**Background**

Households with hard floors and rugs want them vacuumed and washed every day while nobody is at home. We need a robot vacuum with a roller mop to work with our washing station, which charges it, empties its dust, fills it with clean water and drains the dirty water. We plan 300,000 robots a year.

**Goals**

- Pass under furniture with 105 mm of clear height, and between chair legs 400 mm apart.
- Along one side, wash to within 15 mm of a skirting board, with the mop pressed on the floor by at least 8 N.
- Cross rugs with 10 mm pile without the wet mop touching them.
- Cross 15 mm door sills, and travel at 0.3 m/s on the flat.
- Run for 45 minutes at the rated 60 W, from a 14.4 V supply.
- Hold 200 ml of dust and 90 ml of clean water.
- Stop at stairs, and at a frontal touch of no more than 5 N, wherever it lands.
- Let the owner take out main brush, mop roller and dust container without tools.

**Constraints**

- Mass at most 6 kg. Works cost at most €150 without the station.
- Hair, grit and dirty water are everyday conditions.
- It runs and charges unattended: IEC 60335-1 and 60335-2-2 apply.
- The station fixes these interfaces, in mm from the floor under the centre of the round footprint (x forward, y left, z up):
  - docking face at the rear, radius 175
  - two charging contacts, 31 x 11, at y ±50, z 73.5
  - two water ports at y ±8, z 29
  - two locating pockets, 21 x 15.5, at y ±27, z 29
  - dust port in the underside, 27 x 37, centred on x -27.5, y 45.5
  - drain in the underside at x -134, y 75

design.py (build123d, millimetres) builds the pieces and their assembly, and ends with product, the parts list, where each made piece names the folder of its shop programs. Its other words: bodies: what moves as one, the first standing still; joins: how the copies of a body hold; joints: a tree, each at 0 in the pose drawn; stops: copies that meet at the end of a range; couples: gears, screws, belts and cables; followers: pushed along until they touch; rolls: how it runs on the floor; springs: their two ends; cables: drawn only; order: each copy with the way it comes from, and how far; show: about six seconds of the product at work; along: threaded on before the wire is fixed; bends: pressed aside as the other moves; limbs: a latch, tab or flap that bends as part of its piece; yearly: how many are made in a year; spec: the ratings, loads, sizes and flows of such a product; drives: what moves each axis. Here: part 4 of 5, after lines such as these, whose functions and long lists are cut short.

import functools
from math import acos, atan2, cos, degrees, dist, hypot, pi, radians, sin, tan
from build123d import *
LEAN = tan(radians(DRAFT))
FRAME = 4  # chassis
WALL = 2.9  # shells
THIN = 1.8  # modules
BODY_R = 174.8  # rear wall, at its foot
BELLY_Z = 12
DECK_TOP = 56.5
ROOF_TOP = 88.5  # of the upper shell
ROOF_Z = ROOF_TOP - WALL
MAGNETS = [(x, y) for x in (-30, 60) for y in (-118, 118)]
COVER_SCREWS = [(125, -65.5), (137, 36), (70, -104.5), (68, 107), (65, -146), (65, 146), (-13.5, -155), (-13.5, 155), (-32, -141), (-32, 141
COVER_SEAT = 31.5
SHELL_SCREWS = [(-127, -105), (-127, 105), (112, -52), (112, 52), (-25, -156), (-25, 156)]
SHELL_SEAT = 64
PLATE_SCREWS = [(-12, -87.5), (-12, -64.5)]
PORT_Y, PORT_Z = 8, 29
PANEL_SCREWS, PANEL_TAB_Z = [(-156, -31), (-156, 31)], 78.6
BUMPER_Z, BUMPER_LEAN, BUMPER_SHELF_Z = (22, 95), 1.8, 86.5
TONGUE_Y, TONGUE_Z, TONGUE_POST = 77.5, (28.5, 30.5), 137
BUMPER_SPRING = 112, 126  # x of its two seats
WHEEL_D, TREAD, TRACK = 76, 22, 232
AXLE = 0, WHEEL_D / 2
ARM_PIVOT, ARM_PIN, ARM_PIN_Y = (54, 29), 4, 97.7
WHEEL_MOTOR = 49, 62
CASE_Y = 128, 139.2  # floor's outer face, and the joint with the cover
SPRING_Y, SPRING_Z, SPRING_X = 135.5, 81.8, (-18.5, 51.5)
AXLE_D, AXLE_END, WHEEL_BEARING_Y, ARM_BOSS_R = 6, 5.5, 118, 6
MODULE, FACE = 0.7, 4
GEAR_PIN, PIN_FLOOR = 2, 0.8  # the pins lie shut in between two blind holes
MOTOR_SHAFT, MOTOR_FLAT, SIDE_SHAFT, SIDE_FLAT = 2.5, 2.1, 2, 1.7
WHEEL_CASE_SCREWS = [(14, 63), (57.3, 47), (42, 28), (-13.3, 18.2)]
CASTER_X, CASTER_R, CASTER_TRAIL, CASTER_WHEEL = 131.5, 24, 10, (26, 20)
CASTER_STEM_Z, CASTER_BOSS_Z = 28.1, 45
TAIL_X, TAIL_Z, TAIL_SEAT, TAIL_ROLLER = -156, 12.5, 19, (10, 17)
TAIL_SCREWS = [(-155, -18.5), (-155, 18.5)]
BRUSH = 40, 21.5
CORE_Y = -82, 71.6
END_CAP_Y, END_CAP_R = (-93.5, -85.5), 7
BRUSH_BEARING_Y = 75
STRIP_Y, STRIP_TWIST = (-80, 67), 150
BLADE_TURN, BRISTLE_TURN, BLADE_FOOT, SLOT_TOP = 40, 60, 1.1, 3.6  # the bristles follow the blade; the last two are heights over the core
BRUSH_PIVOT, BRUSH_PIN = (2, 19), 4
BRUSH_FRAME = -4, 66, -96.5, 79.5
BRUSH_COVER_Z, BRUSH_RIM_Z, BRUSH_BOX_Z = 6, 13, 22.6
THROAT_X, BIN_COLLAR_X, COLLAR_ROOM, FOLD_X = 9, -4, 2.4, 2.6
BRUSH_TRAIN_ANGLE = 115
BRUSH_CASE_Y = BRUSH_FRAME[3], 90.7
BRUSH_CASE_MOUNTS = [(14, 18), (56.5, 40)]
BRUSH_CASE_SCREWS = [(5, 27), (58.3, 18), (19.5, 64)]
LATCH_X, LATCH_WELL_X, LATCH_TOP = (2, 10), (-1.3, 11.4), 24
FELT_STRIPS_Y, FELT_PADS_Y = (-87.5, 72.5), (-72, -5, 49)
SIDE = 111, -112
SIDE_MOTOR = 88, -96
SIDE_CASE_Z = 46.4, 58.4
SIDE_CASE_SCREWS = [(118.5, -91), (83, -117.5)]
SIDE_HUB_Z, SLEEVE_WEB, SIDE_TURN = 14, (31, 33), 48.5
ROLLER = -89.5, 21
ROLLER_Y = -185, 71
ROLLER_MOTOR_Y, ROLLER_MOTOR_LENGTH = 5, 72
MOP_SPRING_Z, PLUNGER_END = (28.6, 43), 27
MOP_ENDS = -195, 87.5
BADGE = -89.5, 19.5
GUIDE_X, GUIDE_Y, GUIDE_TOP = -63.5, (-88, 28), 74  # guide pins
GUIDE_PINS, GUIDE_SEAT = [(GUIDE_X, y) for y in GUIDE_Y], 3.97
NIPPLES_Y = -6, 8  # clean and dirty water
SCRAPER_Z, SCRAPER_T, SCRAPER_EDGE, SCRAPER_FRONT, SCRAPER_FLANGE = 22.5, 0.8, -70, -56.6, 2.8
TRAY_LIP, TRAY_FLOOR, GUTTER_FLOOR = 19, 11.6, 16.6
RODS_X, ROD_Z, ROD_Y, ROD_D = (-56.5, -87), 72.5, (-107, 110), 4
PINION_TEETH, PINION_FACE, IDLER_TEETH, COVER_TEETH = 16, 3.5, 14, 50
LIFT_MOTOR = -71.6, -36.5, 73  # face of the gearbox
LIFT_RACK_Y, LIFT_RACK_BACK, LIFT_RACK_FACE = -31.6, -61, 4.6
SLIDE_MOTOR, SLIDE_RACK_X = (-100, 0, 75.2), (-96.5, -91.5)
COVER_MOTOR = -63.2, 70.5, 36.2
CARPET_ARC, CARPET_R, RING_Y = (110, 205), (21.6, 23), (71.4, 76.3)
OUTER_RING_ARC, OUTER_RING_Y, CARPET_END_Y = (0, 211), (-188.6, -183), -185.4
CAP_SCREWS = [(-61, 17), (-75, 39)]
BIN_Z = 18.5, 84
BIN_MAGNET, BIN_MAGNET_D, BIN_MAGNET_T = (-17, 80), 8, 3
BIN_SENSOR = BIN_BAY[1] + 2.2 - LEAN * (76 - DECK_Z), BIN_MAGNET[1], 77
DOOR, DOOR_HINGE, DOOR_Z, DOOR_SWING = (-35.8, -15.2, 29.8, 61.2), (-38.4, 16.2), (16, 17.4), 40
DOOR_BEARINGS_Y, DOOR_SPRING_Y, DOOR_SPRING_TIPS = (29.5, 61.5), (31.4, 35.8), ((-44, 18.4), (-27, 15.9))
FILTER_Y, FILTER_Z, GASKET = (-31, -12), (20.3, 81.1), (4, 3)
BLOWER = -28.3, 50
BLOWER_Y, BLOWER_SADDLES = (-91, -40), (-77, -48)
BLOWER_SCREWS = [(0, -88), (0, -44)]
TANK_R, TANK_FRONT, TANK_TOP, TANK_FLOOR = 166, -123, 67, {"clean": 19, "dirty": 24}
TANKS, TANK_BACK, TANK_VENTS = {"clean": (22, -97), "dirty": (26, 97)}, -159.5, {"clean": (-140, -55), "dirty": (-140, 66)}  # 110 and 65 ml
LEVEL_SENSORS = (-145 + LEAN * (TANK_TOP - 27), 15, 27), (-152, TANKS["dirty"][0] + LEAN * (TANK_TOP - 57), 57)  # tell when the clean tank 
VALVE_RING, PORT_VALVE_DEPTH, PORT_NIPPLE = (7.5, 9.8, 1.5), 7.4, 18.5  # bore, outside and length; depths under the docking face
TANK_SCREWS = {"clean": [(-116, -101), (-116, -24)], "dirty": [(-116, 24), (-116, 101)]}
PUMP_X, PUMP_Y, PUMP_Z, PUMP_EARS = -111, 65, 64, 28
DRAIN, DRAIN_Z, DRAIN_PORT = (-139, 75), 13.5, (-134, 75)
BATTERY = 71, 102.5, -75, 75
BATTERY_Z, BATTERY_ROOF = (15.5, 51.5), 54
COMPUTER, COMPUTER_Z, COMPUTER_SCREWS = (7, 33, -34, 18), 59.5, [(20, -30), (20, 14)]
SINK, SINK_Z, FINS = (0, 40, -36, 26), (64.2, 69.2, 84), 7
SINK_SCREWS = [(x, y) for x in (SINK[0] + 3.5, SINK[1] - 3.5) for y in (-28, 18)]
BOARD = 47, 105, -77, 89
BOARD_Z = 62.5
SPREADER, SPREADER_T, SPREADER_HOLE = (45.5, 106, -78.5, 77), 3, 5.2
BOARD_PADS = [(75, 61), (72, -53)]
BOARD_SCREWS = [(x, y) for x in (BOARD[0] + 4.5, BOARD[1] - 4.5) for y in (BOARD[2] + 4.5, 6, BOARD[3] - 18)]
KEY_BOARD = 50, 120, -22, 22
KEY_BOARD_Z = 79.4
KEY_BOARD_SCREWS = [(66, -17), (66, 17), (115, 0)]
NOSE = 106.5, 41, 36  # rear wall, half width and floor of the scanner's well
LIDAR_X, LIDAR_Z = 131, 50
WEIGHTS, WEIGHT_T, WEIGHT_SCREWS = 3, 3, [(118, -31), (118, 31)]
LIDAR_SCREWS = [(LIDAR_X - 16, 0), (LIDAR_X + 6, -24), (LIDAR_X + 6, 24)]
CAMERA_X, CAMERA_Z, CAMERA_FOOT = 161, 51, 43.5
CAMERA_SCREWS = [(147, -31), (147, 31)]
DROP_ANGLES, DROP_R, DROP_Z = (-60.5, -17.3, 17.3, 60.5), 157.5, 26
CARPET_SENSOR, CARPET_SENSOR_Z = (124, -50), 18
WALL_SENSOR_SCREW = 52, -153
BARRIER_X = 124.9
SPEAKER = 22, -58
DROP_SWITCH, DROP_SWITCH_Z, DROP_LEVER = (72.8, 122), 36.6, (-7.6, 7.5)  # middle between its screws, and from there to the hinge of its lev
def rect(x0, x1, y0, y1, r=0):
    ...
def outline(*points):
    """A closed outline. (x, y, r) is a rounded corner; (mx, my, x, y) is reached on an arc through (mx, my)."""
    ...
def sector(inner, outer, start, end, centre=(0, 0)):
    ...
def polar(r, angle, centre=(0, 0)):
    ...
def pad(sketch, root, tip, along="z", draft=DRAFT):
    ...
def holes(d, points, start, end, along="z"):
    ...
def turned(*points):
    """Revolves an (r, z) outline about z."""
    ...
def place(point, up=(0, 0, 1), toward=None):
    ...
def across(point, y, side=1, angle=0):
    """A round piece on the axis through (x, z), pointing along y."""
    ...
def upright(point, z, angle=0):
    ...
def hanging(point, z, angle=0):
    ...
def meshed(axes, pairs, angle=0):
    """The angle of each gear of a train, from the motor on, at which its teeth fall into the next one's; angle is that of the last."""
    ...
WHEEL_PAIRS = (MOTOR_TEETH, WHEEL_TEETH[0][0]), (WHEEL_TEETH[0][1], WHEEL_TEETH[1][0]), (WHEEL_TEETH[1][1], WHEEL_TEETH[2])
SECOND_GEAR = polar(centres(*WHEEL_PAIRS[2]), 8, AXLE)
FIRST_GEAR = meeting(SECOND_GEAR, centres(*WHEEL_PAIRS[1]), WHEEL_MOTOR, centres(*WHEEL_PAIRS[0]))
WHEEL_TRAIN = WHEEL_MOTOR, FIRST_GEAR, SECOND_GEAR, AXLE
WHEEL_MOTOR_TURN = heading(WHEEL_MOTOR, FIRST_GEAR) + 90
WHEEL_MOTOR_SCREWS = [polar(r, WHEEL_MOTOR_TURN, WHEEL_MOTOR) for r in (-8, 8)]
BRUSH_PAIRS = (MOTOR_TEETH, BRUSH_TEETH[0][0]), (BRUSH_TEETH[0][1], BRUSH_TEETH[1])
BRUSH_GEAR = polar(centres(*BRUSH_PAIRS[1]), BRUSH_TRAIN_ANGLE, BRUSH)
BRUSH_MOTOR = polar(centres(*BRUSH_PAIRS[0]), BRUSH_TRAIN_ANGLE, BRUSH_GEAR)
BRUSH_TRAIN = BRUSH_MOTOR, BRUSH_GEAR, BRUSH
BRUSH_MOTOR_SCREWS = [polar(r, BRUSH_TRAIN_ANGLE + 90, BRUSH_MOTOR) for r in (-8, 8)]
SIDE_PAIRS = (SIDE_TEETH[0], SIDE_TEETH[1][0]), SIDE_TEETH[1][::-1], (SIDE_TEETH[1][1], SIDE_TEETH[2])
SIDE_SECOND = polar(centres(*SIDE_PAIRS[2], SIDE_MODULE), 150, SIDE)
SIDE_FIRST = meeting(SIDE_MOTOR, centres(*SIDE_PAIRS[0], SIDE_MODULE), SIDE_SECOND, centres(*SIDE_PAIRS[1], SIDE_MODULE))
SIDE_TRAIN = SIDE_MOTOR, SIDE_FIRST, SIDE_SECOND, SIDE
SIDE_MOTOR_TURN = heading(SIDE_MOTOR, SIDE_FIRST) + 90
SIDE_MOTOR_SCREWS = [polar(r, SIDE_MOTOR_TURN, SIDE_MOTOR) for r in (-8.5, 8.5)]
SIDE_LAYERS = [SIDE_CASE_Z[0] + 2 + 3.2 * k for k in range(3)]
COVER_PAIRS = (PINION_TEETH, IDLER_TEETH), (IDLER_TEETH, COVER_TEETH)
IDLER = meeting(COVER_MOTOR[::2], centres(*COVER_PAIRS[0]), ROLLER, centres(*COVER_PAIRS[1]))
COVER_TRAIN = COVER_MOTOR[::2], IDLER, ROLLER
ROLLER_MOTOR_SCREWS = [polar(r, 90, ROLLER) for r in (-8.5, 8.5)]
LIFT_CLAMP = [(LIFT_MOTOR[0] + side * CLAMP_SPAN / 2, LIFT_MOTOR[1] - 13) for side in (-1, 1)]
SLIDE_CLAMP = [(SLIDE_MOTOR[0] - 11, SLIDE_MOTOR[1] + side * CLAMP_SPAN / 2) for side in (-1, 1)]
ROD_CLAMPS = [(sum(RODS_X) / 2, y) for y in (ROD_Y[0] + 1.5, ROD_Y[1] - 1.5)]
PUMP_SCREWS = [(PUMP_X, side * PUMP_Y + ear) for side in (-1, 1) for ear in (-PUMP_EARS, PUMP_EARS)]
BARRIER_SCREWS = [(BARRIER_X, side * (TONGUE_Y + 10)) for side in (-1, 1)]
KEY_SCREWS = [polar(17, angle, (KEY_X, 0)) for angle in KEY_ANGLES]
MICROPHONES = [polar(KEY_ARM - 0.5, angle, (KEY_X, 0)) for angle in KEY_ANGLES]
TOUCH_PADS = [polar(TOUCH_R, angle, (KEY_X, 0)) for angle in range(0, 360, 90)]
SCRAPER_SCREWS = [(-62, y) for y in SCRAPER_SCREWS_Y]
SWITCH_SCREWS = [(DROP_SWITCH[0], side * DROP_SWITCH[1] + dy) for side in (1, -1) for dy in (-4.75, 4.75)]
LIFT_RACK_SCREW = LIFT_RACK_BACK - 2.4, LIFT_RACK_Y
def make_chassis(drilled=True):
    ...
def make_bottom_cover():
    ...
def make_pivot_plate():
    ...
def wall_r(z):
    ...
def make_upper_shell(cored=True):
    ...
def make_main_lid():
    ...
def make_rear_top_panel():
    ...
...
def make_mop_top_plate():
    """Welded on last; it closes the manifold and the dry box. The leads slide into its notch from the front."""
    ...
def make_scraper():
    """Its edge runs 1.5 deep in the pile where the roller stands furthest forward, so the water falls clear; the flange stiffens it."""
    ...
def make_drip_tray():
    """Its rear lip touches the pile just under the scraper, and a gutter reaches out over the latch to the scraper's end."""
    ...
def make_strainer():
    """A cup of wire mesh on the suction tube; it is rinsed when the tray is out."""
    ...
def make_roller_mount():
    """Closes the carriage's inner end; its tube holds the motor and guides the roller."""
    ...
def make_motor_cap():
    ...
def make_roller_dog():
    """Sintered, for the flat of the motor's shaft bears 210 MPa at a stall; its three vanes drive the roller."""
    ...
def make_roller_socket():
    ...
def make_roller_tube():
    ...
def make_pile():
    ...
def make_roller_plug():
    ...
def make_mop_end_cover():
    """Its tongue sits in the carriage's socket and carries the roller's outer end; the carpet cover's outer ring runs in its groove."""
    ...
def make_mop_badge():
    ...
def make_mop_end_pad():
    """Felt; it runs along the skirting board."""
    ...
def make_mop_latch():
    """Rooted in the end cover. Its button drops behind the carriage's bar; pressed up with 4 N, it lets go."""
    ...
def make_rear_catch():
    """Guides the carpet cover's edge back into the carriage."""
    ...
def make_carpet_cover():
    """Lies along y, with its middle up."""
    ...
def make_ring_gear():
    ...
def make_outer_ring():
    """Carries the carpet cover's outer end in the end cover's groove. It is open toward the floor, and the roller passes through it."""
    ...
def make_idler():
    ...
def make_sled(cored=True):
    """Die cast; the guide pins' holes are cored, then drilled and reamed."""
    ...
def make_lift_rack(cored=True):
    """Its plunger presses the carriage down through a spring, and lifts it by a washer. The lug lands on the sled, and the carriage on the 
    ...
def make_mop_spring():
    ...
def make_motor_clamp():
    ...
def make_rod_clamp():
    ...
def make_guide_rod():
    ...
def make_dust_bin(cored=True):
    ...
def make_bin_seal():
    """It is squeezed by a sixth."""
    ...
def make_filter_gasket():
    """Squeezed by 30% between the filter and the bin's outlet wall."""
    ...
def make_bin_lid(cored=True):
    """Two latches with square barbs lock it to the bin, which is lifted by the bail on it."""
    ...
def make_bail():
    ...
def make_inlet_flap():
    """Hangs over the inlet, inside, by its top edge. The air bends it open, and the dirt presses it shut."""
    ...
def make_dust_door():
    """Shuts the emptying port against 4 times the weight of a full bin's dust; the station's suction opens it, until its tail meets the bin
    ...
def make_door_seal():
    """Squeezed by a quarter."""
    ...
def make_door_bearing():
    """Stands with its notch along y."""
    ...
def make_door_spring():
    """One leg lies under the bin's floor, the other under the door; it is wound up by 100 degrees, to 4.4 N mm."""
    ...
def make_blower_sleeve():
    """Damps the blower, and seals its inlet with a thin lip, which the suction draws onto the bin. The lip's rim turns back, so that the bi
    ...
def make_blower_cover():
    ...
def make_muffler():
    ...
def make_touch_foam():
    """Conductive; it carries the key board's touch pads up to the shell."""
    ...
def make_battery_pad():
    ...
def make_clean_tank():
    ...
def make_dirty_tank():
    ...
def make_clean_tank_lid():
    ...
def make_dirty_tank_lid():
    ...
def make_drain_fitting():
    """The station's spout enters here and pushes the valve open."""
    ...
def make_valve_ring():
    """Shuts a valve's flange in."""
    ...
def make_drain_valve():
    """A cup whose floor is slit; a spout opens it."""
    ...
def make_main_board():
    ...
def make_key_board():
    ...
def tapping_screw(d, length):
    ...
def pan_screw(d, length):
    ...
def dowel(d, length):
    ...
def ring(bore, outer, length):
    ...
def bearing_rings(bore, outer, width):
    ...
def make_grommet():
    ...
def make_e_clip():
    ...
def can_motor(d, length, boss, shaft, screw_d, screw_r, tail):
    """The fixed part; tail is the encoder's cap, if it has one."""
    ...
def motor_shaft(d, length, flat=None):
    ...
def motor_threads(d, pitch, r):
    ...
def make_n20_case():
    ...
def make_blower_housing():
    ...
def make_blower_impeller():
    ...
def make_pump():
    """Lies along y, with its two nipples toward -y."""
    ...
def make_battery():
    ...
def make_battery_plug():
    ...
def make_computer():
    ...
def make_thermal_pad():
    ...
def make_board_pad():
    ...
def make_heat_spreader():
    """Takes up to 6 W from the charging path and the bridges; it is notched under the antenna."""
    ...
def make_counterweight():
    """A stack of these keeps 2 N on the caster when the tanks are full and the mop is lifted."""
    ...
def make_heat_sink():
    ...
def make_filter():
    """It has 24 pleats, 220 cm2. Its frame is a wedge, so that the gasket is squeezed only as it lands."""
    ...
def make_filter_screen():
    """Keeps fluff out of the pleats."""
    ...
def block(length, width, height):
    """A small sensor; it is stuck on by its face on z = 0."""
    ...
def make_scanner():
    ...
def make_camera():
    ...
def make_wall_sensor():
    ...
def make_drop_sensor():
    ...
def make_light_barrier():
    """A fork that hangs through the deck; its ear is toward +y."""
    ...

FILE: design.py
def make_drop_switch():
    """A subminiature switch on its side, between its two screws; the lever lies toward -x."""
    with BuildPart() as switch:
        pad(rect(-7.3, 2.9, -9.9, 9.9), -3.2, 3.2, draft=0)
        pad(Sketch() + [rect(2.9, 6.4, y - 0.25, y + 0.25) for y in (-8, 0, 8)], -1, 1, draft=0)  # solder tags
        holes(2.35, [(0, -4.75), (0, 4.75)], -3.2, 3.2)
    return switch.part


def make_switch_lever():
    """Drawn pressed, 2.4 past its operating point: it lets go when the wheel has dropped 20 of its 28 mm."""
    x, y = DROP_LEVER
    with BuildPart() as lever:
        pad(outline((x + 0.28, y), (x, y), (x - 1.2, y - 22.6), (x - 0.9, y - 22.6)), -1.8, 1.8, draft=0)
    return lever.part


def make_dock_receiver():
    with BuildPart() as receiver:
        pad(sector(165, wall_r(75) - 1.25, 175.5, 184.5), 68, 75, draft=0)
    return receiver.part


def make_speaker():
    with BuildPart() as speaker:
        add(turned((0, 0), (18, 0), (18, 5.5), (16.5, 5.5), (6, 3.5), (3, 4.5), (0, 4.5)))
    return speaker.part


SIDES = 1, -1  # the first copy is the left one
WHEEL_PHASE, BRUSH_PHASE = meshed(WHEEL_TRAIN, WHEEL_PAIRS), meshed(BRUSH_TRAIN, BRUSH_PAIRS)
SIDE_PHASE, COVER_PHASE = meshed(SIDE_TRAIN, SIDE_PAIRS, SIDE_TURN), meshed(COVER_TRAIN, COVER_PAIRS)
CASTER_AXLE = CASTER_X - CASTER_TRAIL, CASTER_WHEEL[0] / 2
HERE = Location()


def copies(piece, places):
    return [at * piece for at in places]


def both(point, y, way=1, angle=0):
    """The same place at the left and the right wheel; way 1 points outboard."""
    return [across(point, side * y, side * way, angle) for side in SIDES]


def each_side(points, y):
    return [across(point, side * y, side) for side in SIDES for point in points]


def from_above(points, z):
    return [upright(point, z) for point in points]


def from_below(points, z):
    return [hanging(point, z) for point in points]


def middle(a, b):
    return (a[0] + b[0]) / 2, (a[1] + b[1]) / 2


if __name__ == "__main__":
    large, small, longer = tapping_screw(2.9, 9.5), tapping_screw(2.2, 6.5), tapping_screw(2.2, 9.5)
    motor_screw, gear_pin, short_pin, magnet = pan_screw(2.5, 5), dowel(GEAR_PIN, 12), dowel(4, 12), ring(0, 6, 2)
    bearing_684, bearing_686, bearing_688 = bearing_rings(4, 9, 4), bearing_rings(6, 13, 5), bearing_rings(8, 16, 5)
    n20, n20_shaft, motor_pinion, rack_pinion = make_n20_case(), motor_shaft(3, 10, 2.5), make_motor_pinion(), make_rack_pinion()
    tyre_y, (floor_y, joint_y) = (TRACK - TREAD) / 2, CASE_Y
    side_hub, vent_way = upright(SIDE, 0, SIDE_TURN), degrees(acos(-34 / BODY_R))
    tufts = [side_hub * place(mouth, (-1, 0, 0), (0, -1, 0)) for mouth in tuft_mouths()]
    switches = [place((DROP_SWITCH[0], side * DROP_SWITCH[1], DROP_SWITCH_Z), (0, 0, side)) for side in SIDES]
    ports = [place((PORT_VALVE_DEPTH - wall_r(PORT_Z), side * PORT_Y, PORT_Z), (-1, 0, 0)) for side in SIDES]
    lift_x, lift_y, lift_z = LIFT_MOTOR
    assembly = Compound(children=[
        HERE * make_chassis(),  # Chassis-1
        HERE * make_bottom_cover(),  # Bottom cover-1
        *copies(large, from_below(COVER_SCREWS, COVER_SEAT)),  # Cover screw
        HERE * make_pivot_plate(),  # Pivot plate-1
        *copies(small, from_below(PLATE_SCREWS, BELLY_Z + 1.7)),  # Plate screw
        HERE * make_upper_shell(),  # Upper shell-1
        *copies(large, from_below(SHELL_SCREWS, SHELL_SEAT)),  # Shell screw
        HERE * make_main_lid(),  # Main lid-1
        *copies(magnet, from_above(MAGNETS, ROOF_TOP - 2)),  # Shell magnet
        *copies(magnet, from_above(MAGNETS, ROOF_TOP)),  # Lid magnet
        HERE * make_rear_top_panel(),  # Rear top panel-1
        HERE * make_key_trim(),  # Key trim-1
        *copies(small, from_below(KEY_SCREWS, ROOF_TOP - 2)),  # Key screw
        HERE * make_dock_panel(),  # Dock panel-1
        *copies(small, from_below(PANEL_SCREWS, PANEL_TAB_Z - 1.9)),  # Panel screw
        HERE * make_dock_window(),  # Dock window-1
        *copies(make_contact(), [contact_place(side) for side in SIDES]),  # Charging contact
        HERE * make_bumper(),  # Bumper-1
        HERE * make_long_bumper_strip(),  # Long bumper strip-1
        HERE * make_short_bumper_strip(),  # Short bumper strip-1
        *copies(longer, from_below(strip_screws("long") + strip_screws("short"), BUMPER_Z[0] - 2.6)),  # Strip screw
        *copies(make_bumper_spring(), [place((BUMPER_SPRING[0], side * TONGUE_Y, sum(TONGUE_Z) / 2), (1, 0, 0)) for side in SIDES]),  # Bumper spring

        HERE * make_left_wheel_case(),  # Left wheel case-1
        HERE * make_right_wheel_case(),  # Right wheel case-1
        HERE * make_left_wheel_cover(),  # Left wheel cover-1
        HERE * make_right_wheel_cover(),  # Right wheel cover-1
        *copies(small, each_side(WHEEL_CASE_SCREWS, joint_y + THIN)),  # Wheel case screw
        *copies(can_motor(30, 22, (8, 1.5), MOTOR_SHAFT, 2.5, 8, 5), both(WHEEL_MOTOR, floor_y, 1, WHEEL_MOTOR_TURN)),  # Wheel motor
        *copies(motor_shaft(MOTOR_SHAFT, 10.8, MOTOR_FLAT), both(WHEEL_MOTOR, floor_y, 1, WHEEL_PHASE[0])),  # Wheel rotor
        *copies(motor_screw, each_side(WHEEL_MOTOR_SCREWS, floor_y + 2)),  # Wheel motor screw
        *copies(motor_pinion, both(WHEEL_MOTOR, joint_y - FACE - 0.4, 1, WHEEL_PHASE[0]) + [across(BRUSH_MOTOR, BRUSH_CASE_Y[1] - FACE - 0.5, 1, BRUSH_PHASE[0])]),  # Motor pinion
        *copies(make_first_wheel_gear(), both(FIRST_GEAR, joint_y - 0.4, -1, WHEEL_PHASE[1])),  # First wheel gear
        *copies(make_second_wheel_gear(), both(SECOND_GEAR, floor_y + 2.4, 1, WHEEL_PHASE[2])),  # Second wheel gear
        *copies(make_axle_gear(), both(AXLE, joint_y - 0.4, -1)),  # Axle gear
        *copies(gear_pin, each_side([FIRST_GEAR, SECOND_GEAR], floor_y + PIN_FLOOR)),  # Wheel gear pin
        *copies(make_axle(), both(AXLE, tyre_y + 1)),  # Axle
        *copies(bearing_686[0], both(AXLE, WHEEL_BEARING_Y)),  # Wheel bearing inner
        *copies(bearing_686[1], both(AXLE, WHEEL_BEARING_Y)),  # Wheel bearing outer
        *copies(ring(4.03, 8, 4), both(AXLE, joint_y)),  # Axle bush
        *copies(make_wheel_hub(), both(AXLE, tyre_y)),  # Wheel hub
        *copies(make_tyre(), both(AXLE, tyre_y)),  # Tyre
        *copies(dowel(ARM_PIN, 55), both(ARM_PIVOT, ARM_PIN_Y)),  # Arm pin
        *copies(make_wheel_spring(), [place((SPRING_X[0], side * SPRING_Y, SPRING_Z), (1, 0, 0)) for side in SIDES]),  # Wheel spring
        *copies(make_drop_switch(), switches),  # Wheel drop switch
        *copies(make_switch_lever(), switches),  # Switch lever
        *copies(tapping_screw(2.2, 13), from_below(SWITCH_SCREWS, DROP_SWITCH_Z - 3.2)),  # Switch screw

        Pos(CASTER_X, 0) * make_caster_fork(),  # Caster fork-1
        Pos(CASTER_X, 0, CASTER_STEM_Z) * make_caster_stem(),  # Caster stem-1
        Pos(CASTER_X, 0, CASTER_BOSS_Z + 0.17) * make_e_clip(),  # Caster clip-1
        across(CASTER_AXLE, 0) * make_caster_wheel(),  # Caster wheel-1
        across(CASTER_AXLE, -14) * dowel(3, 28),  # Caster pin-1
        Pos(TAIL_X, 0) * make_tail_bracket(),  # Tail bracket-1
        across((TAIL_X, TAIL_Z), 0) * make_tail_roller(),  # Tail roller-1
        across((TAIL_X, TAIL_Z), -12) * dowel(2, 24),  # Tail pin-1
        *copies(large, from_below(TAIL_SCREWS, TAIL_SEAT - 2)),  # Tail screw

        HERE * make_brush_housing(),  # Brush housing-1
        *copies(short_pin, [across(BRUSH_PIVOT, BRUSH_FRAME[2] + 7, -1), across(BRUSH_PIVOT, BRUSH_CASE_Y[1] + 0.6)]),  # Brush pivot pin
        HERE * make_bellows(),  # Bellows-1
        HERE * make_brush_cover(),  # Brush cover-1
        HERE * make_brush_lip(),  # Brush lip-1
        *copies(make_felt_strip(), from_below([(39, y) for y in FELT_STRIPS_Y], BRUSH_COVER_Z)),  # Felt strip
        *copies(make_felt_pad(), from_below([(sum(LATCH_X) / 2, y) for y in FELT_PADS_Y], BRUSH_COVER_Z)),  # Felt pad
        HERE * make_brush_gear_case(),  # Brush gear case-1
        *copies(small, [across(point, BRUSH_CASE_Y[0] + THIN) for point in BRUSH_CASE_MOUNTS]),  # Brush mount screw
        HERE * make_brush_gear_cover(),  # Brush gear cover-1
        *copies(small, [across(point, BRUSH_CASE_Y[1] + THIN) for point in BRUSH_CASE_SCREWS]),  # Brush case screw
        across(BRUSH_MOTOR, BRUSH_CASE_Y[0], 1, BRUSH_TRAIN_ANGLE + 90) * can_motor(27.7, 37.8, (10, 2), MOTOR_SHAFT, 2.5, 8, 0),  # Brush motor-1
        across(BRUSH_MOTOR, BRUSH_CASE_Y[0], 1, BRUSH_PHASE[0]) * motor_shaft(MOTOR_SHAFT, 12, MOTOR_FLAT),  # Brush rotor-1
        *copies(motor_screw, [across(point, BRUSH_CASE_Y[0] + THIN) for point in BRUSH_MOTOR_SCREWS]),  # Brush motor screw
        across(BRUSH_GEAR, BRUSH_CASE_Y[1] - 0.5, -1, BRUSH_PHASE[1]) * make_brush_gear(),  # Brush gear-1
        across(BRUSH_GEAR, BRUSH_CASE_Y[0] + PIN_FLOOR) * gear_pin,  # Brush gear pin-1
        across(BRUSH, BRUSH_BEARING_Y + 5, -1) * make_brush_drive(),  # Brush drive-1
        across(BRUSH, BRUSH_BEARING_Y) * bearing_688[0],  # Drive bearing inner-1
        across(BRUSH, BRUSH_BEARING_Y) * bearing_688[1],  # Drive bearing outer-1
        Pos(BRUSH[0], 0, BRUSH[1]) * make_brush_core(),  # Brush core-1
        across(BRUSH, STRIP_Y[0], 1, BLADE_TURN) * make_brush_blade(),  # Brush blade-1
        *copies(make_bristle_strip(), [across(BRUSH, STRIP_Y[0], 1, BLADE_TURN - BRISTLE_TURN + half) for half in (0, 180)]),  # Bristle strip
        across(BRUSH, CORE_Y[0]) * make_brush_plug(),  # Brush plug-1
        *copies(bearing_684[0], [across(BRUSH, CORE_Y[0] - 1.5), across(ROLLER, ROLLER_Y[0])]),  # End bearing inner
        *copies(bearing_684[1], [across(BRUSH, CORE_Y[0] - 1.5), across(ROLLER, ROLLER_Y[0])]),  # End bearing outer
        *copies(short_pin, [across(BRUSH, END_CAP_Y[0] + 2.5), across(ROLLER, MOP_ENDS[0] + 2.5)]),  # End pin
        across(BRUSH, END_CAP_Y[0]) * make_brush_end_cap(),  # Brush end cap-1

        HERE * make_side_gear_case(),  # Side gear case-1
        HERE * make_side_gear_lid(),  # Side gear lid-1
        *copies(longer, from_above(SIDE_CASE_SCREWS, SIDE_CASE_Z[1] + THIN)),  # Side case screw
        upright(SIDE_MOTOR, SIDE_CASE_Z[0], SIDE_MOTOR_TURN) * can_motor(24.4, 12.3, (6, 1.2), SIDE_SHAFT, 2, 8.5, 0),  # Side motor-1
        upright(SIDE_MOTOR, SIDE_CASE_Z[0], SIDE_PHASE[0]) * motor_shaft(SIDE_SHAFT, 8, SIDE_FLAT),  # Side rotor-1
        *copies(pan_screw(2, 4), from_above(SIDE_MOTOR_SCREWS, SIDE_CASE_Z[0] + THIN)),  # Side motor screw
        hanging(SIDE_MOTOR, SIDE_LAYERS[2] + 3, SIDE_PHASE[0]) * make_side_pinion(),  # Side pinion-1
        *copies(make_side_gear(), [hanging(SIDE_FIRST, SIDE_LAYERS[2] + 3, SIDE_PHASE[1]), hanging(SIDE_SECOND, SIDE_LAYERS[1] + 3, SIDE_PHASE[2])]),  # Side gear
        *copies(gear_pin, from_above([SIDE_FIRST, SIDE_SECOND], SIDE_CASE_Z[0] + PIN_FLOOR)),  # Side gear pin
        side_hub * make_side_shaft(),  # Side shaft-1
        side_hub * make_side_sleeve(),  # Side sleeve-1
        side_hub * make_side_brush(),  # Side brush-1
        tufts[0] * make_outer_tuft(),  # Outer tuft-1
        tufts[1] * make_inner_tuft(),  # Inner tuft-1
        hanging(SIDE, SIDE_HUB_Z + 2) * longer,  # Side brush screw-1

        HERE * make_mop_carriage(),  # Mop carriage-1
        HERE * make_mop_top_plate(),  # Mop top plate-1
        HERE * make_scraper(),  # Scraper-1
        *copies(small, from_below(SCRAPER_SCREWS, SCRAPER_Z)),  # Scraper screw
        HERE * make_drip_tray(),  # Drip tray-1
        upright((GUIDE_X, NIPPLES_Y[1]), TRAY_FLOOR + 0.1) * make_strainer(),  # Strainer-1
        HERE * make_rear_catch(),  # Rear catch-1
        HERE * make_roller_mount(),  # Roller mount-1
        HERE * make_motor_cap(),  # Motor cap-1
        *copies(small, [across(point, MOP_ENDS[1] - 1.9) for point in CAP_SCREWS]),  # Cap screw
        across(ROLLER, ROLLER_MOTOR_Y, -1, 90) * can_motor(25, ROLLER_MOTOR_LENGTH, (7, 2), 4, 3, 8.5, 0),  # Roller motor-1
        across(ROLLER, ROLLER_MOTOR_Y, -1, 90) * motor_shaft(4, 12, 3.5),  # Roller motor shaft-1
        *copies(pan_screw(3, 5), [across(point, ROLLER_MOTOR_Y - 2, -1) for point in ROLLER_MOTOR_SCREWS]),  # Roller motor screw
        across(ROLLER, ROLLER_MOTOR_Y - 4.6, -1, 90) * make_roller_dog(),  # Roller dog-1
        across(ROLLER, ROLLER_MOTOR_Y - 6.3, -1, 90) * make_roller_socket(),  # Roller socket-1
        across(ROLLER, ROLLER_Y[0] + 1.5) * make_roller_tube(),  # Roller tube-1
        across(ROLLER, ROLLER_Y[0]) * make_pile(),  # Mop pile-1
        across(ROLLER, ROLLER_Y[0] + 1.5) * make_roller_plug(),  # Roller plug-1
        HERE * make_mop_end_cover(),  # Mop end cover-1
        HERE * make_mop_latch(),  # Mop latch-1
        across(BADGE, MOP_ENDS[0] + 1.5, -1) * make_mop_badge(),  # Edge button-1
        across((0, 0), MOP_ENDS[0] + 1.5, -1) * make_mop_end_pad(),  # Edge pad-1
        Pos(ROLLER[0], 0, ROLLER[1]) * Rot(0, 90 - sum(CARPET_ARC) / 2, 0) * make_carpet_cover(),  # Carpet cover-1
        across(ROLLER, RING_Y[0]) * make_ring_gear(),  # Ring gear-1
        across(ROLLER, OUTER_RING_Y[0]) * make_outer_ring(),  # Outer ring-1
        across(IDLER, RING_Y[1] - PINION_FACE, 1, COVER_PHASE[1]) * make_idler(),  # Idler-1
        across(COVER_MOTOR[::2], COVER_MOTOR[1], 1, 90) * n20,  # Cover motor-1
        HERE * make_motor_seal(),  # Motor seal-1
        across(COVER_MOTOR[::2], COVER_MOTOR[1], 1, COVER_PHASE[0]) * n20_shaft,  # Cover motor shaft-1
        across(COVER_MOTOR[::2], RING_Y[1] - PINION_FACE, 1, COVER_PHASE[0]) * rack_pinion,  # Pinion-1

        HERE * make_sled(),  # Sled-1
        HERE * make_grommet(),  # Grommet-1
        *copies(make_guide_rod(), [across((x, ROD_Z), ROD_Y[0]) for x in RODS_X]),  # Guide rod
        *copies(make_rod_clamp(), from_above(ROD_CLAMPS, ROD_Z + ROD_D / 2)),  # Rod clamp
        *copies(large, from_above(ROD_CLAMPS, ROD_Z + ROD_D / 2 + 2.8)),  # Rod clamp screw
        *copies(dowel(4, 45), from_below(GUIDE_PINS, GUIDE_TOP)),  # Guide pin
        HERE * make_lift_rack(),  # Lift rack-1

        upright(LIFT_RACK_SCREW, MOP_SPRING_Z[0]) * make_mop_spring(),  # Mop spring-1
        hanging(LIFT_RACK_SCREW, PLUNGER_END) * ring(2.7, 6, 0.5),  # Rack washer-1
        hanging(LIFT_RACK_SCREW, PLUNGER_END - 0.5) * longer,  # Rack screw-1
        across((lift_x, lift_z), lift_y) * n20,  # Lift motor-1
        across((lift_x, lift_z), lift_y) * n20_shaft,  # Lift motor shaft-1
        across((lift_x, lift_z), LIFT_RACK_Y - PINION_FACE / 2) * rack_pinion,  # Pinion-2
        place(SLIDE_MOTOR, (1, 0, 0)) * n20,  # Slide motor-1
        place(SLIDE_MOTOR, (1, 0, 0), (0, 0, -1)) * n20_shaft,  # Slide motor shaft-1
        place((sum(SLIDE_RACK_X) / 2 - PINION_FACE / 2, *SLIDE_MOTOR[1:]), (1, 0, 0), (0, 0, -1)) * rack_pinion,  # Pinion-3
        *copies(make_motor_clamp(), [upright(middle(*LIFT_CLAMP), lift_z + 5), upright(middle(*SLIDE_CLAMP), SLIDE_MOTOR[2] + 5, 90)]),  # Motor clamp
        *copies(small, from_above(LIFT_CLAMP, lift_z + 7) + from_above(SLIDE_CLAMP, SLIDE_MOTOR[2] + 7)),  # Clamp screw

        HERE * make_dust_bin(),  # Dust bin-1
        HERE * make_bin_lid(),  # Bin lid-1
        HERE * make_bin_seal(),  # Bin seal-1
        HERE * make_filter(),  # Filter-1
        place((0, FILTER_Y[0] + LEAN * FILTER_Z[1], 0), (0, -1, -LEAN)) * make_filter_gasket(),  # Filter gasket-1
        place((0, FILTER_Y[1] - LEAN * FILTER_Z[1], 0), (0, -1, LEAN)) * make_filter_screen(),  # Filter screen-1
        place((BIN_COLLAR_X - 2 - LEAN * BIN_Z[1], 0, 0), (1, 0, -LEAN)) * make_inlet_flap(),  # Inlet flap-1
        HERE * make_bail(),  # Bin bail-1
        upright(BIN_MAGNET, BIN_Z[1] + THIN - BIN_MAGNET_T) * ring(0, BIN_MAGNET_D, BIN_MAGNET_T),  # Bin magnet-1
        place(BIN_SENSOR, (1, 0, LEAN)) * block(8, 8, 2.5),  # Bin sensor-1
        HERE * make_dust_door(),  # Dust door-1
        Pos(0, 0, DOOR_Z[1]) * make_door_seal(),  # Door seal-1
        *copies(make_door_bearing(), [Pos(0, y) for y in DOOR_BEARINGS_Y]),  # Door bearing
        HERE * make_door_spring(),  # Door spring-1
        across(BLOWER, BLOWER_Y[0]) * make_blower_housing(),  # Blower-1
        across(BLOWER, BLOWER_Y[0]) * make_blower_impeller(),  # Blower impeller-1
        across(BLOWER, BLOWER_Y[0]) * make_blower_sleeve(),  # Blower sleeve-1
        HERE * make_blower_cover(),  # Blower cover-1
        *copies(large, from_above(BLOWER_SCREWS, BIN_Z[1] - 1)),  # Blower screw
        place((*polar(wall_r(42) - WALL, -vent_way), 42), (*polar(-1, -vent_way), 0), (*polar(1, 90 - vent_way), 0)) * make_muffler(),  # Muffler-1
        HERE * make_clean_tank(),  # Clean tank-1
        HERE * make_clean_tank_lid(),  # Clean tank lid-1
        *copies(ring(0, 10, 0.4), from_above(TANK_VENTS.values(), TANK_TOP + 2)),  # Tank vent
        *copies(block(10, 10, 2), [place(LEVEL_SENSORS[0], (-1, 0, -LEAN)), place(LEVEL_SENSORS[1], (0, -1, -LEAN))]),  # Level sensor
        HERE * make_dirty_tank(),  # Dirty tank-1
        HERE * make_dirty_tank_lid(),  # Dirty tank lid-1
        *copies(large, from_above(TANK_SCREWS["clean"] + TANK_SCREWS["dirty"], TANK_TOP + 2)),  # Tank screw
        HERE * make_drain_fitting(),  # Drain fitting-1
        upright(DRAIN_PORT, DRAIN_Z + 2.5) * make_drain_valve(),  # Drain valve-1
        *copies(make_drain_valve(), ports),  # Port valve
        *copies(make_valve_ring(), [hanging(DRAIN_PORT, DRAIN_Z + 1.5), *ports]),  # Valve ring
        *copies(make_pump(), [upright((PUMP_X, side * PUMP_Y), PUMP_Z, 90 - 90 * side) for side in SIDES]),  # Pump
        *copies(small, from_above(PUMP_SCREWS, PUMP_Z + 1.6)),  # Pump screw

        HERE * make_battery(),  # Battery-1
        HERE * make_battery_plug(),  # Battery plug-1
        upright((sum(BATTERY[:2]) / 2, 0), BATTERY_Z[1]) * make_battery_pad(),  # Battery pad-1
        Pos(0, 0, DECK_TOP) * make_heat_spreader(),  # Heat spreader-1
        *copies(make_board_pad(), from_above(BOARD_PADS, DECK_TOP + SPREADER_T)),  # Board pad
        Pos(BOARD[0], BOARD[2], BOARD_Z) * make_main_board(),  # Main board-1
        *copies(small, from_above(BOARD_SCREWS, BOARD_Z + 1.6)),  # Board screw
        HERE * make_computer(),  # Computer-1
        *copies(small, from_above(COMPUTER_SCREWS, COMPUTER_Z + 1.6)),  # Computer screw
        Pos(0, 0, COMPUTER_Z + 3.6) * make_thermal_pad(),  # Thermal pad-1
        HERE * make_heat_sink(),  # Heat sink-1
        *copies(longer, from_above(SINK_SCREWS, SINK_Z[1])),  # Sink screw
        Pos(KEY_BOARD[0], KEY_BOARD[2], KEY_BOARD_Z) * make_key_board(),  # Key board-1
        *copies(small, from_below(KEY_BOARD_SCREWS, KEY_BOARD_Z)),  # Key board screw
        *copies(make_touch_foam(), from_above(TOUCH_PADS, KEY_BOARD_Z + 1.6)),  # Touch foam
        *copies(ring(0, 4, 1.5), from_above(MICROPHONES, ROOF_Z)),  # Microphone
        *copies(make_counterweight(), [Pos(0, 0, NOSE[2] + FRAME + k * WEIGHT_T) for k in range(WEIGHTS)]),  # Counterweight
        *copies(tapping_screw(2.9, 16), from_above(WEIGHT_SCREWS, NOSE[2] + FRAME + WEIGHTS * WEIGHT_T)),  # Weight screw
        HERE * make_scanner(),  # Scanner-1
        *copies(small, from_above(LIDAR_SCREWS, LIDAR_Z + 2)),  # Scanner screw
        HERE * make_camera(),  # Camera-1
        place((CAMERA_X, 0, CAMERA_Z), (1, 0, 0)) * make_camera_window(),  # Camera window-1
        *copies(small, from_above(CAMERA_SCREWS, CAMERA_FOOT + 2)),  # Camera screw
        HERE * make_scanner_window(),  # Scanner window-1
        HERE * make_wall_sensor(),  # Wall sensor-1
        HERE * make_side_window(),  # Side window-1
        *copies(make_light_barrier(), [upright((BARRIER_X, side * TONGUE_Y), DECK_TOP, 90 - 90 * side) for side in SIDES]),  # Bumper sensor
        *copies(small, from_above(BARRIER_SCREWS + [WALL_SENSOR_SCREW], DECK_TOP + 2)),  # Sensor screw
        *copies(make_drop_sensor(), [Rot(0, 0, angle) for angle in DROP_ANGLES]),  # Drop sensor
        upright(CARPET_SENSOR, CARPET_SENSOR_Z) * ring(0, 14, 9),  # Carpet sensor-1
        HERE * make_dock_receiver(),  # Dock receiver-1
        hanging(SPEAKER, DECK_TOP + 5.5) * make_speaker(),  # Speaker-1
    ])


def made(folder, material, finish, **more):
    return {"folder": folder, "material": material, "finish": finish, **more}


def unit(name, grams, finish="black plastic", **more):
    return {"bought": name, "grams": grams, "finish": finish, **more}


def motor(fixed, moving, name, grams, shaft_grams, finish="zinc steel", **more):
    return {fixed: unit(name, grams, finish, **more), moving: unit(name, shaft_grams, "steel")}


def named(piece, *numbers):
    return [f"{piece}-{k}" for k in numbers]


def one(*pieces):
    return [f"{piece}-1" for piece in pieces]


def all_of(piece, count):
    return named(piece, *range(1, count + 1))


def hinge(name, on, at, axis, **more):
    return {"name": name, "type": "hinge", "on": on, "moves": name, "at": list(at), "axis": list(axis), **more}


def on_y(point, y):
    return point[0], y, point[1]


def train(joints, gears, pairs):
    """Each stage of a gear train follows the next one; joints and gears are listed from the motor on."""
    return [{"follows": joints[k], "drive": joints[k + 1], "ratio": -driven / driver, "between": gears[k : k + 2]} for k, (driver, driven) in enumerate(pairs)]


def put(what, way=None, travel=40, **more):
    step = {"put": [what] if isinstance(what, str) else list(what)}
    return step | ({"from": list(way), "travel": travel} if way else {}) | more


def group(name, steps, way, travel):
    return [{"group": name, "steps": steps}, put("@" + name, way, travel)]


UP, DOWN, LEFT, RIGHT, FRONT, REAR = (0, 0, 1), (0, 0, -1), (0, 1, 0), (0, -1, 0), (1, 0, 0), (-1, 0, 0)
HANDS = ("left", 1, 1), ("right", -1, 2)
POM, BLACK, GRAPHITE, BLUE, NATURAL = "acetal (POM)", "#222224 plastic", "#343538 plastic", "#2458e0 plastic", "#e8e6dc plastic"
LARGE_SCREW, SMALL_SCREW, LONGER_SCREW = ({"bought": f"TAPPING {size}", "finish": "blackened steel"} for size in ("2.9x9.5", "2.2x6.5", "2.2x9.5"))
LEVER_SWITCH = "subminiature microswitch 19.8 x 10.2 x 6.4 with long hinged lever, 1 A"

PIECES = {
    "Chassis": made("chassis", "PC-ABS V0", BLACK),
    "Bottom cover": made("bottom_cover", "PC-ABS V0", BLACK),
    "Pivot plate": made("pivot_plate", "PC-ABS", BLACK),
    "Upper shell": made("upper_shell", "PC-ABS", GRAPHITE),
    "Main lid": made("main_lid", "PC-ABS", "#3c3c3d plastic"),
    "Rear top panel": made("rear_top_panel", "PC-ABS", "#434447 plastic"),
    "Key trim": made("key_trim", "PC", "#cdb48e paint"),
    "Dock panel": made("dock_panel", "PC-ABS", GRAPHITE),
    "Dock window": made("dock_window", "PC", "#101012 plastic"),
    "Camera window": made("camera_window", "PC", "clear"),
    "Scanner window": made("scanner_window", "PC", "#101012 plastic"),
    "Side window": made("side_window", "PC", "#101012 plastic"),
    "Charging contact": made("contact", "brass C260", "nickel"),
    "Bumper": made("bumper", "PC-ABS", GRAPHITE),
    "Long bumper strip": made("long_bumper_strip", "PC-ABS", BLACK),
    "Short bumper strip": made("short_bumper_strip", "PC-ABS", BLACK),
    "Bumper spring": made("bumper_spring", "stainless steel 304", "steel"),
    "Left wheel case": made("left_wheel_case", POM, BLACK),
    "Right wheel case": made("right_wheel_case", POM, BLACK),
    "Left wheel cover": made("left_wheel_cover", "PBT-GF30", BLACK),
    "Right wheel cover": made("right_wheel_cover", "PBT-GF30", BLACK),
    "Motor pinion": made("motor_pinion", "PA6", NATURAL),
    "First wheel gear": made("first_wheel_gear", POM, NATURAL),
    "Second wheel gear": made("second_wheel_gear", "sintered bronze", "bronze"),
    "Axle gear": made("axle_gear", "sintered steel", "steel"),
    "Axle": made("axle", "cold-heading steel C10C", "zinc steel"),
    "Wheel hub": made("wheel_hub", "PA6-GF30", BLACK),
    "Tyre": made("tyre", "TPE", "#77787a rubber"),
    "Wheel spring": made("wheel_spring", "spring steel", "steel"),
    "Caster fork": made("caster_fork", POM, BLACK),
    "Caster stem": made("caster_stem", "cold-heading steel C10C", "zinc steel"),
    "Caster wheel": made("caster_wheel", "PA6", BLACK),
    "Tail bracket": made("tail_bracket", POM, BLACK),
    "Tail roller": made("tail_roller", POM, BLACK),
    "Brush housing": made("brush_housing", "PBT-GF30", BLACK),
    "Bellows": made("bellows", "rubber EPDM", "black rubber"),
    "Brush cover": made("brush_cover", "PC-ABS", BLACK),
    "Brush lip": made("brush_lip", "rubber EPDM", "black rubber"),
    "Felt strip": made("felt_strip", "felt", "#4a4a4c felt"),
    "Felt pad": made("felt_pad", "felt", "#4a4a4c felt"),
    "Brush gear case": made("brush_gear_case", POM, BLACK),
    "Brush gear cover": made("brush_gear_cover", "PBT-GF30", BLACK),
    "Brush gear": made("brush_gear", POM, NATURAL),
    "Brush drive": made("brush_drive", "PA6", NATURAL),
    "Brush core": made("brush_core", "ABS", BLUE),
    "Brush blade": made("brush_blade", "TPE", "black rubber"),
    "Brush plug": made("brush_plug", "ABS", BLACK),
    "Brush end cap": made("brush_end_cap", POM, BLACK),
    "Side gear case": made("side_gear_case", POM, BLACK),
    "Side gear lid": made("side_gear_lid", "ABS", BLACK),
    "Side pinion": made("side_pinion", "PA6", NATURAL),
    "Side gear": made("side_gear", POM, NATURAL),
    "Side shaft": made("side_shaft", "PA6", NATURAL),
    "Side sleeve": made("side_sleeve", "ABS", BLUE),
    "Side brush": made("side_brush", "ABS", BLUE),
    "Mop carriage": made("mop_carriage", "PBT-GF30", BLACK),
    "Mop top plate": made("mop_top_plate", "PBT-GF30", BLACK),
    "Scraper": made("scraper", "stainless steel 304", "stainless steel"),
    "Drip tray": made("drip_tray", "PP", BLACK),
    "Rear catch": made("rear_catch", "ABS", BLUE),
    "Roller mount": made("roller_mount", "PBT-GF30", BLACK),
    "Motor cap": made("motor_cap", "PC-ABS", BLACK),
    "Roller dog": made("roller_dog", "sintered stainless steel", "stainless steel"),
    "Roller socket": made("roller_socket", "ABS", BLACK),
    "Roller tube": made("roller_tube", "ABS", BLACK),
    "Roller plug": made("roller_plug", "ABS", BLACK),
    "Mop end cover": made("mop_end_cover", "PC-ABS", BLACK),
    "Mop latch": made("mop_latch", "PC", BLUE),
    "Edge button": made("mop_badge", "ABS", BLUE),
    "Edge pad": made("mop_end_pad", "felt", "#3a3a3c felt"),
    "Carpet cover": made("carpet_cover", POM, BLACK),
    "Ring gear": made("ring_gear", POM, BLACK),
    "Outer ring": made("outer_ring", POM, BLACK),
    "Motor seal": made("motor_seal", "silicone", "#3a3a3c rubber"),
    "Mop spring": made("mop_spring", "stainless steel 304", "steel"),
    "Idler": made("idler", "PA6", NATURAL),
    "Pinion": made("rack_pinion", "sintered bronze", "bronze"),
    "Sled": made("sled", "aluminium A380", "aluminium"),
    "Guide rod": made("guide_rod", "stainless steel 304", "stainless steel"),
    "Rod clamp": made("rod_clamp", "ABS", BLACK),
    "Lift rack": made("lift_rack", POM, NATURAL),
    "Motor clamp": made("motor_clamp", "ABS", BLACK),
    "Dust bin": made("dust_bin", "ABS", "clear"),
    "Bin lid": made("bin_lid", "ABS", "clear"),
    "Bin seal": made("bin_seal", "rubber EPDM", "black rubber"),
    "Filter gasket": made("filter_gasket", "foam", "black foam"),
    "Inlet flap": made("inlet_flap", "rubber EPDM", "black rubber"),
    "Dust door": made("dust_door", "PA6", BLACK),
    "Door seal": made("door_seal", "foam", "black foam"),
    "Door bearing": made("door_bearing", "ABS", BLACK),
    "Bin bail": made("bin_bail", "stainless steel 304", "stainless steel"),
    "Valve ring": made("valve_ring", "ABS", BLACK),
    "Blower sleeve": made("blower_sleeve", "rubber EPDM", "black rubber"),
    "Blower cover": made("blower_cover", "PC-ABS", BLACK),
    "Muffler": made("muffler", "foam", "black foam"),
    "Battery pad": made("battery_pad", "foam", "black foam"),
    "Touch foam": made("touch_foam", "foam", "grey foam"),
    "Clean tank": made("clean_tank", "ABS", "#8d9499 plastic"),
    "Clean tank lid": made("clean_tank_lid", "ABS", "#8d9499 plastic"),
    "Dirty tank": made("dirty_tank", "ABS", BLACK),
    "Dirty tank lid": made("dirty_tank_lid", "ABS", BLACK),
    "Drain fitting": made("drain_fitting", "ABS", BLACK),
    "Drain valve": made("drain_valve", "silicone", "#3a3a3c rubber"),
    "Port valve": made("drain_valve", "silicone", "#3a3a3c rubber"),
    "Heat sink": made("heat_sink", "aluminium 6063-T6", "aluminium"),
    "Heat spreader": made("heat_spreader", "galvanised steel DX51D", "zinc steel"),
    "Counterweight": made("counterweight", "galvanised steel DX51D", "zinc steel"),
    "Main board": made("main_board", "FR4", "green"),
    "Key board": made("key_board", "FR4", "green"),

    **motor("Wheel motor", "Wheel rotor", "brushed DC motor 30 x 22, 14.4 V, 4800 rpm, 4 W, with Hall encoder", 72, 0.5, "blackened steel", threads=motor_threads(2.5, 0.45, 8)),
    **motor("Brush motor", "Brush rotor", "brushed DC motor 27.7 x 38, 14.4 V, 11400 rpm, 12 W", 75, 0.5, threads=motor_threads(2.5, 0.45, 8)),
    **motor("Side motor", "Side rotor", "brushed DC motor 24.4 x 12, 14.4 V, 8000 rpm, 1.5 W", 22, 0.3, threads=motor_threads(2, 0.4, 8.5)),
    **motor("Roller motor", "Roller motor shaft", "planetary gear motor 25 x 72 with shaft seal, 14.4 V, 220 rpm, 0.35 N m", 160, 1.5, threads=motor_threads(3, 0.5, 8.5)),
    **motor("Slide motor", "Slide motor shaft", "micro metal gear motor N20, 12 V, 60 rpm, encoder", 12, 0.7),
    **motor("Cover motor", "Cover motor shaft", "micro metal gear motor N20, 12 V, 60 rpm, encoder", 12, 0.7),
    **motor("Lift motor", "Lift motor shaft", "micro metal gear motor N20, 12 V, 30 rpm, encoder", 12, 0.7),
    **motor("Blower", "Blower impeller", "brushless fan motor 38 mm with impeller and driver, 14.4 V 100 W, 150000 rpm", 125, 15),
    "Pump": unit("diaphragm water pump 20 mm, 12 V 2 W, 100 ml/min", 55),
    "Battery": unit("lithium-ion pack 14.4 V 4 Ah 57.6 Wh with protection board and thermistor", 400, "#2a5fa8 plastic"),
    "Battery plug": unit("keyed plug, two 15 A poles and a signal pin", 3),
    "Computer": unit("computer module for mapping and vision, 5 V 2.5 W", 12, "green"),
    "Thermal pad": unit("thermal pad 18 x 18 x 1.5", 1.3, "#7d8fa8 rubber", material="silicone"),
    "Board pad": unit("thermal pad 30 x 30 x 3.5", 8, "#7d8fa8 rubber", material="silicone"),
    "Grommet": unit("split rubber grommet for a 6 x 15 slot", 0.3, "black rubber", material="rubber"),
    "Strainer": unit("cup strainer 6 x 8, stainless mesh 0.4", 0.3, "stainless steel"),
    "Rack washer": {"bought": "ISO7089 M2.5", "finish": "stainless steel"},
    "Tank vent": unit("self-adhesive PTFE vent membrane 10 mm", 0.1, "white plastic"),
    "Scanner": unit("time-of-flight laser scanner module 5 V 1.5 W", 45),
    "Camera": unit("camera module with structured light 5 V 1 W", 25),
    "Wall sensor": unit("line laser wall sensor 3.3 V", 10, "#101012 plastic"),
    "Drop sensor": unit("infrared drop sensor 3.3 V", 2),
    "Carpet sensor": unit("ultrasonic carpet sensor 14 mm, 3.3 V", 4),
    "Bumper sensor": unit("slotted light barrier 3.3 V", 1.5),
    "Wheel drop switch": unit(LEVER_SWITCH, 1.6),
    "Switch lever": unit(LEVER_SWITCH, 0.2, "steel"),
    "Dock receiver": unit("infrared dock receiver 3.3 V", 3),
    "Speaker": unit("splash-proof loudspeaker 36 mm, 8 ohm, 1 W", 9),
    "Filter": unit("pleated E11 filter cartridge 35 x 61 x 19", 14, "white paper"),
    "Filter screen": unit("nylon mesh screen 29 x 59", 0.6, "white plastic"),
    "Door spring": unit("torsion spring, stainless wire 0.4, 3.5 across, 10 turns", 0.1, "stainless steel", flexible=True),
    "Bin sensor": unit("Hall switch 3.3 V", 0.5),
    "Level sensor": unit("capacitive level sensor 3.3 V, self-adhesive", 1),
    "Microphone": unit("digital microphone capsule 4 x 1.5, 3.3 V", 0.1, "aluminium"),
    "Mop pile": unit("microfibre pile sleeve 42 x 35 x 256", 32, "#c9c9c9 felt", material="felt"),
    "Bristle strip": unit("nylon strip brush 9 x 3", 3, "#8c8c8c felt", material="felt"),
    "Outer tuft": unit("nylon bristle tuft 3 x 73", 0.5, "#2c2c2e felt", material="felt"),
    "Inner tuft": unit("nylon bristle tuft 3 x 85", 0.5, "#2c2c2e felt", material="felt"),
    "Axle bush": unit("sintered bronze bush 4 x 8 x 4", 1, "bronze", material="sintered bronze"),
    # The bearings are sealed, and the mop's is stainless; the motor screws have a locking patch
    **{f"{name} bearing {ring}": {"bought": f"BEARING {size}"} for name, size in (("Wheel", 686), ("Drive", 688), ("End", 684)) for ring in ("inner", "outer")},
    **{f"{name} magnet": {"bought": "MAGNET 6x2"} for name in ("Shell", "Lid")},
    "Bin magnet": {"bought": f"MAGNET {BIN_MAGNET_D}x{BIN_MAGNET_T}"},
    **{f"{name} gear pin": {"bought": "ISO2338 2x12"} for name in ("Wheel", "Brush", "Side")},
    **{f"{name} pin": {"bought": f"ISO2338 {size}", "finish": "stainless steel"}
       for name, size in (("Caster", "3x28"), ("Tail", "2x24"), ("Brush pivot", "4x12"), ("End", "4x12"), ("Guide", "4x45"), ("Arm", "4x55"))},
    **{f"{name} motor screw": {"bought": f"ISO7045 {size}"} for name, size in (("Wheel", "M2.5x5"), ("Brush", "M2.5x5"), ("Side", "M2x4"))},
    # The mop's screws get wet, and are of A2 stainless steel
    **{f"{name} screw": {"bought": size, "finish": "stainless steel"}
       for name, size in (("Roller motor", "ISO7045 M3x5"), ("Rack", "TAPPING 2.2x9.5"), ("Scraper", "TAPPING 2.2x6.5"), ("Cap", "TAPPING 2.2x6.5"))},
    **{f"{name} screw": LARGE_SCREW for name in ("Cover", "Shell", "Tail", "Rod clamp", "Blower", "Tank")},
    **{f"{name} screw": LONGER_SCREW for name in ("Side case", "Side brush", "Strip", "Sink")},
    **{f"{name} screw": {"bought": f"TAPPING {size}", "finish": "blackened steel"} for name, size in (("Switch", "2.2x13"), ("Weight", "2.9x16"))},
    **{f"{name} screw": SMALL_SCREW for name in ("Plate", "Key", "Panel", "Computer", "Wheel case", "Brush mount", "Brush case", "Clamp", "Pump", "Board",
                                                 "Key board", "Scanner", "Camera", "Sensor")},
    "Caster clip": {"bought": "DIN6799 3.2"},
}

BODIES = {
    "frame": one("Chassis"),
    "bumper": one("Bumper", "Long bumper strip", "Short bumper strip") + all_of("Strip screw", 8),
    "caster": one("Caster fork", "Caster stem", "Caster clip", "Caster pin"),
    "caster wheel": one("Caster wheel"),
    "tail roller": one("Tail roller"),
    "brush deck": one("Brush housing", "Bellows", "Brush cover", "Brush lip", "Brush gear case", "Brush gear cover", "Brush motor", "Brush gear pin", "Drive bearing outer",
                      "End bearing inner", "End pin", "Brush end cap")
    + all_of("Brush pivot pin", 2) + all_of("Felt strip", 2) + all_of("Felt pad", 3) + all_of("Brush mount screw", 2) + all_of("Brush case screw", 3) + all_of("Brush motor screw", 2),
    "main brush": one("Brush core", "Brush plug", "Brush drive", "Drive bearing inner", "End bearing outer", "Brush blade") + all_of("Bristle strip", 2),
    "brush gear": one("Brush gear"),
    "brush rotor": ["Brush rotor-1", "Motor pinion-3"],
    "side brush": one("Side shaft", "Side sleeve", "Side brush", "Outer tuft", "Inner tuft", "Side brush screw"),
    "side second gear": ["Side gear-2"],
    "side first gear": ["Side gear-1"],
    "side rotor": one("Side rotor", "Side pinion"),
    "mop slide": one("Sled", "Grommet", "Lift motor", "Motor clamp") + all_of("Guide pin", 2) + all_of("Clamp screw", 2),
    "slide rotor": ["Slide motor shaft-1", "Pinion-3"],
    "lift rotor": ["Lift motor shaft-1", "Pinion-2"],
    "mop lift": one("Lift rack", "Rack washer", "Rack screw"),
    "mop float": one("Mop carriage", "Mop top plate", "Scraper", "Drip tray", "Rear catch", "Roller mount", "Motor cap", "Roller motor", "Mop end cover", "Mop latch", "Edge button",
                     "Edge pad", "Cover motor", "Motor seal", "Strainer")
    + ["End bearing inner-2", "End pin-2"] + all_of("Scraper screw", 5) + all_of("Cap screw", 2) + all_of("Roller motor screw", 2),
    "mop roller": one("Roller tube", "Roller motor shaft", "Roller dog", "Roller socket", "Mop pile", "Roller plug") + ["End bearing outer-2"],
    "carpet cover": one("Carpet cover", "Ring gear", "Outer ring"),
    "idler": one("Idler"),
    "cover rotor": one("Cover motor shaft", "Pinion"),
    "blower": one("Blower impeller"),
    "dust door": one("Dust door", "Door seal"),
}

JOINS = [
    *[[magnet, "Upper shell-1", "glue"] for magnet in all_of("Shell magnet", 4)],
    *[[magnet, "Main lid-1", "glue"] for magnet in all_of("Lid magnet", 4)],
    *[[f"Lid magnet-{k}", f"Shell magnet-{k}", "magnet"] for k in range(1, 5)],
    *[[contact, "Dock panel-1", "glue"] for contact in all_of("Charging contact", 2)],
    *[[gap_filler, "Heat spreader-1", "glue"] for gap_filler in all_of("Board pad", 2)],
    *[[felt, "Brush cover-1", "glue"] for felt in all_of("Felt strip", 2) + all_of("Felt pad", 3)],
    *[[strip, "Brush blade-1", "press"] for strip in all_of("Bristle strip", 2)],
    *[[foam, "Key board-1", "glue"] for foam in all_of("Touch foam", 4)],
    *[[sensor, "Chassis-1", "glue"] for sensor in all_of("Drop sensor", 4) + one("Carpet sensor", "Bin sensor")],
    *[[microphone, "Upper shell-1", "glue"] for microphone in all_of("Microphone", 3)],
    *[[bearing, "Dust bin-1", "weld"] for bearing in all_of("Door bearing", 2)],
    *[[f"Valve ring-{k}", seat, "glue"] for k, seat in enumerate(one("Drain fitting", "Dock panel", "Dock panel"), 1)],
    *[[f"Level sensor-{k}", f"{tank} tank-1", "glue"] for k, tank in enumerate(("Clean", "Dirty"), 1)],
    *[[f"Tank vent-{k}", f"{tank} tank lid-1", "glue"] for k, tank in enumerate(("Clean", "Dirty"), 1)],
    *[[pin, "Side gear case-1", "press"] for pin in all_of("Side gear pin", 2)],
    *[[pin, "Sled-1", "press"] for pin in all_of("Guide pin", 2)],
    *[[*one(a, b), how] for a, b, how in (
        ("Rear top panel", "Upper shell", "glue"), ("Dock window", "Dock panel", "glue"), ("Dock receiver", "Dock window", "glue"), ("Camera window", "Camera", "glue"),
        ("Scanner window", "Upper shell", "glue"), ("Side window", "Wall sensor", "glue"),
        ("Speaker", "Chassis", "glue"), ("Muffler", "Upper shell", "glue"), ("Battery pad", "Battery", "glue"), ("Battery plug", "Battery", "press"), ("Thermal pad", "Computer", "glue"),
        ("Caster stem", "Caster fork", "press"), ("Caster pin", "Caster fork", "press"), ("Caster clip", "Caster stem", "snap"), ("Tail pin", "Tail bracket", "press"),
        ("Brush pivot pin", "Brush housing", "glue"), ("Bellows", "Brush housing", "glue"), ("Brush cover", "Brush housing", "snap"), ("Brush gear pin", "Brush gear case", "press"),
        ("Drive bearing outer", "Brush gear case", "press"), ("Drive bearing inner", "Brush drive", "press"), ("Brush plug", "Brush core", "weld"), ("Brush blade", "Brush core", "overmould"),
        ("Brush lip", "Brush cover", "glue"),
        ("End bearing outer", "Brush plug", "press"), ("End bearing inner", "End pin", "press"), ("End pin", "Brush end cap", "press"),
        ("Side pinion", "Side rotor", "press"), ("Outer tuft", "Side brush", "glue"), ("Inner tuft", "Side brush", "glue"),
        ("Mop top plate", "Mop carriage", "weld"), ("Roller mount", "Mop carriage", "weld"), ("Rear catch", "Mop carriage", "glue"), ("Drip tray", "Mop carriage", "snap"),
        ("Mop latch", "Mop end cover", "glue"), ("Mop latch", "Mop carriage", "snap"), ("Edge button", "Mop end cover", "glue"), ("Edge pad", "Mop end cover", "glue"),
        ("Roller dog", "Roller motor shaft", "glue"), ("Roller socket", "Roller tube", "glue"), ("Roller plug", "Roller tube", "glue"), ("Mop pile", "Roller tube", "glue"),
        ("Carpet cover", "Ring gear", "weld"), ("Carpet cover", "Outer ring", "weld"), ("Motor seal", "Cover motor", "press"), ("Strainer", "Mop carriage", "press"),
        ("Pinion", "Cover motor shaft", "glue"), ("Grommet", "Sled", "press"),
        ("Dust bin", "Chassis", "rests"), ("Bin seal", "Bin lid", "glue"), ("Bin lid", "Dust bin", "snap"), ("Bin bail", "Bin lid", "linked"), ("Bin magnet", "Bin lid", "glue"),
        ("Filter gasket", "Filter", "glue"), ("Filter screen", "Filter", "glue"),
        ("Inlet flap", "Dust bin", "glue"), ("Door seal", "Dust door", "glue"), ("Blower sleeve", "Blower", "press"),
        ("Clean tank", "Clean tank lid", "weld"), ("Dirty tank", "Dirty tank lid", "weld"), ("Drain fitting", "Dirty tank", "weld"), ("Drain valve", "Drain fitting", "press"))],
    ["Motor pinion-3", "Brush rotor-1", "press"], ["Pinion-2", "Lift motor shaft-1", "glue"], ["Pinion-3", "Slide motor shaft-1", "glue"],
    ["Brush pivot pin-2", "Brush gear cover-1", "press"], ["End bearing outer-2", "Roller plug-1", "press"], ["End bearing inner-2", "End pin-2", "press"], ["End pin-2", "Mop end cover-1", "glue"],
]
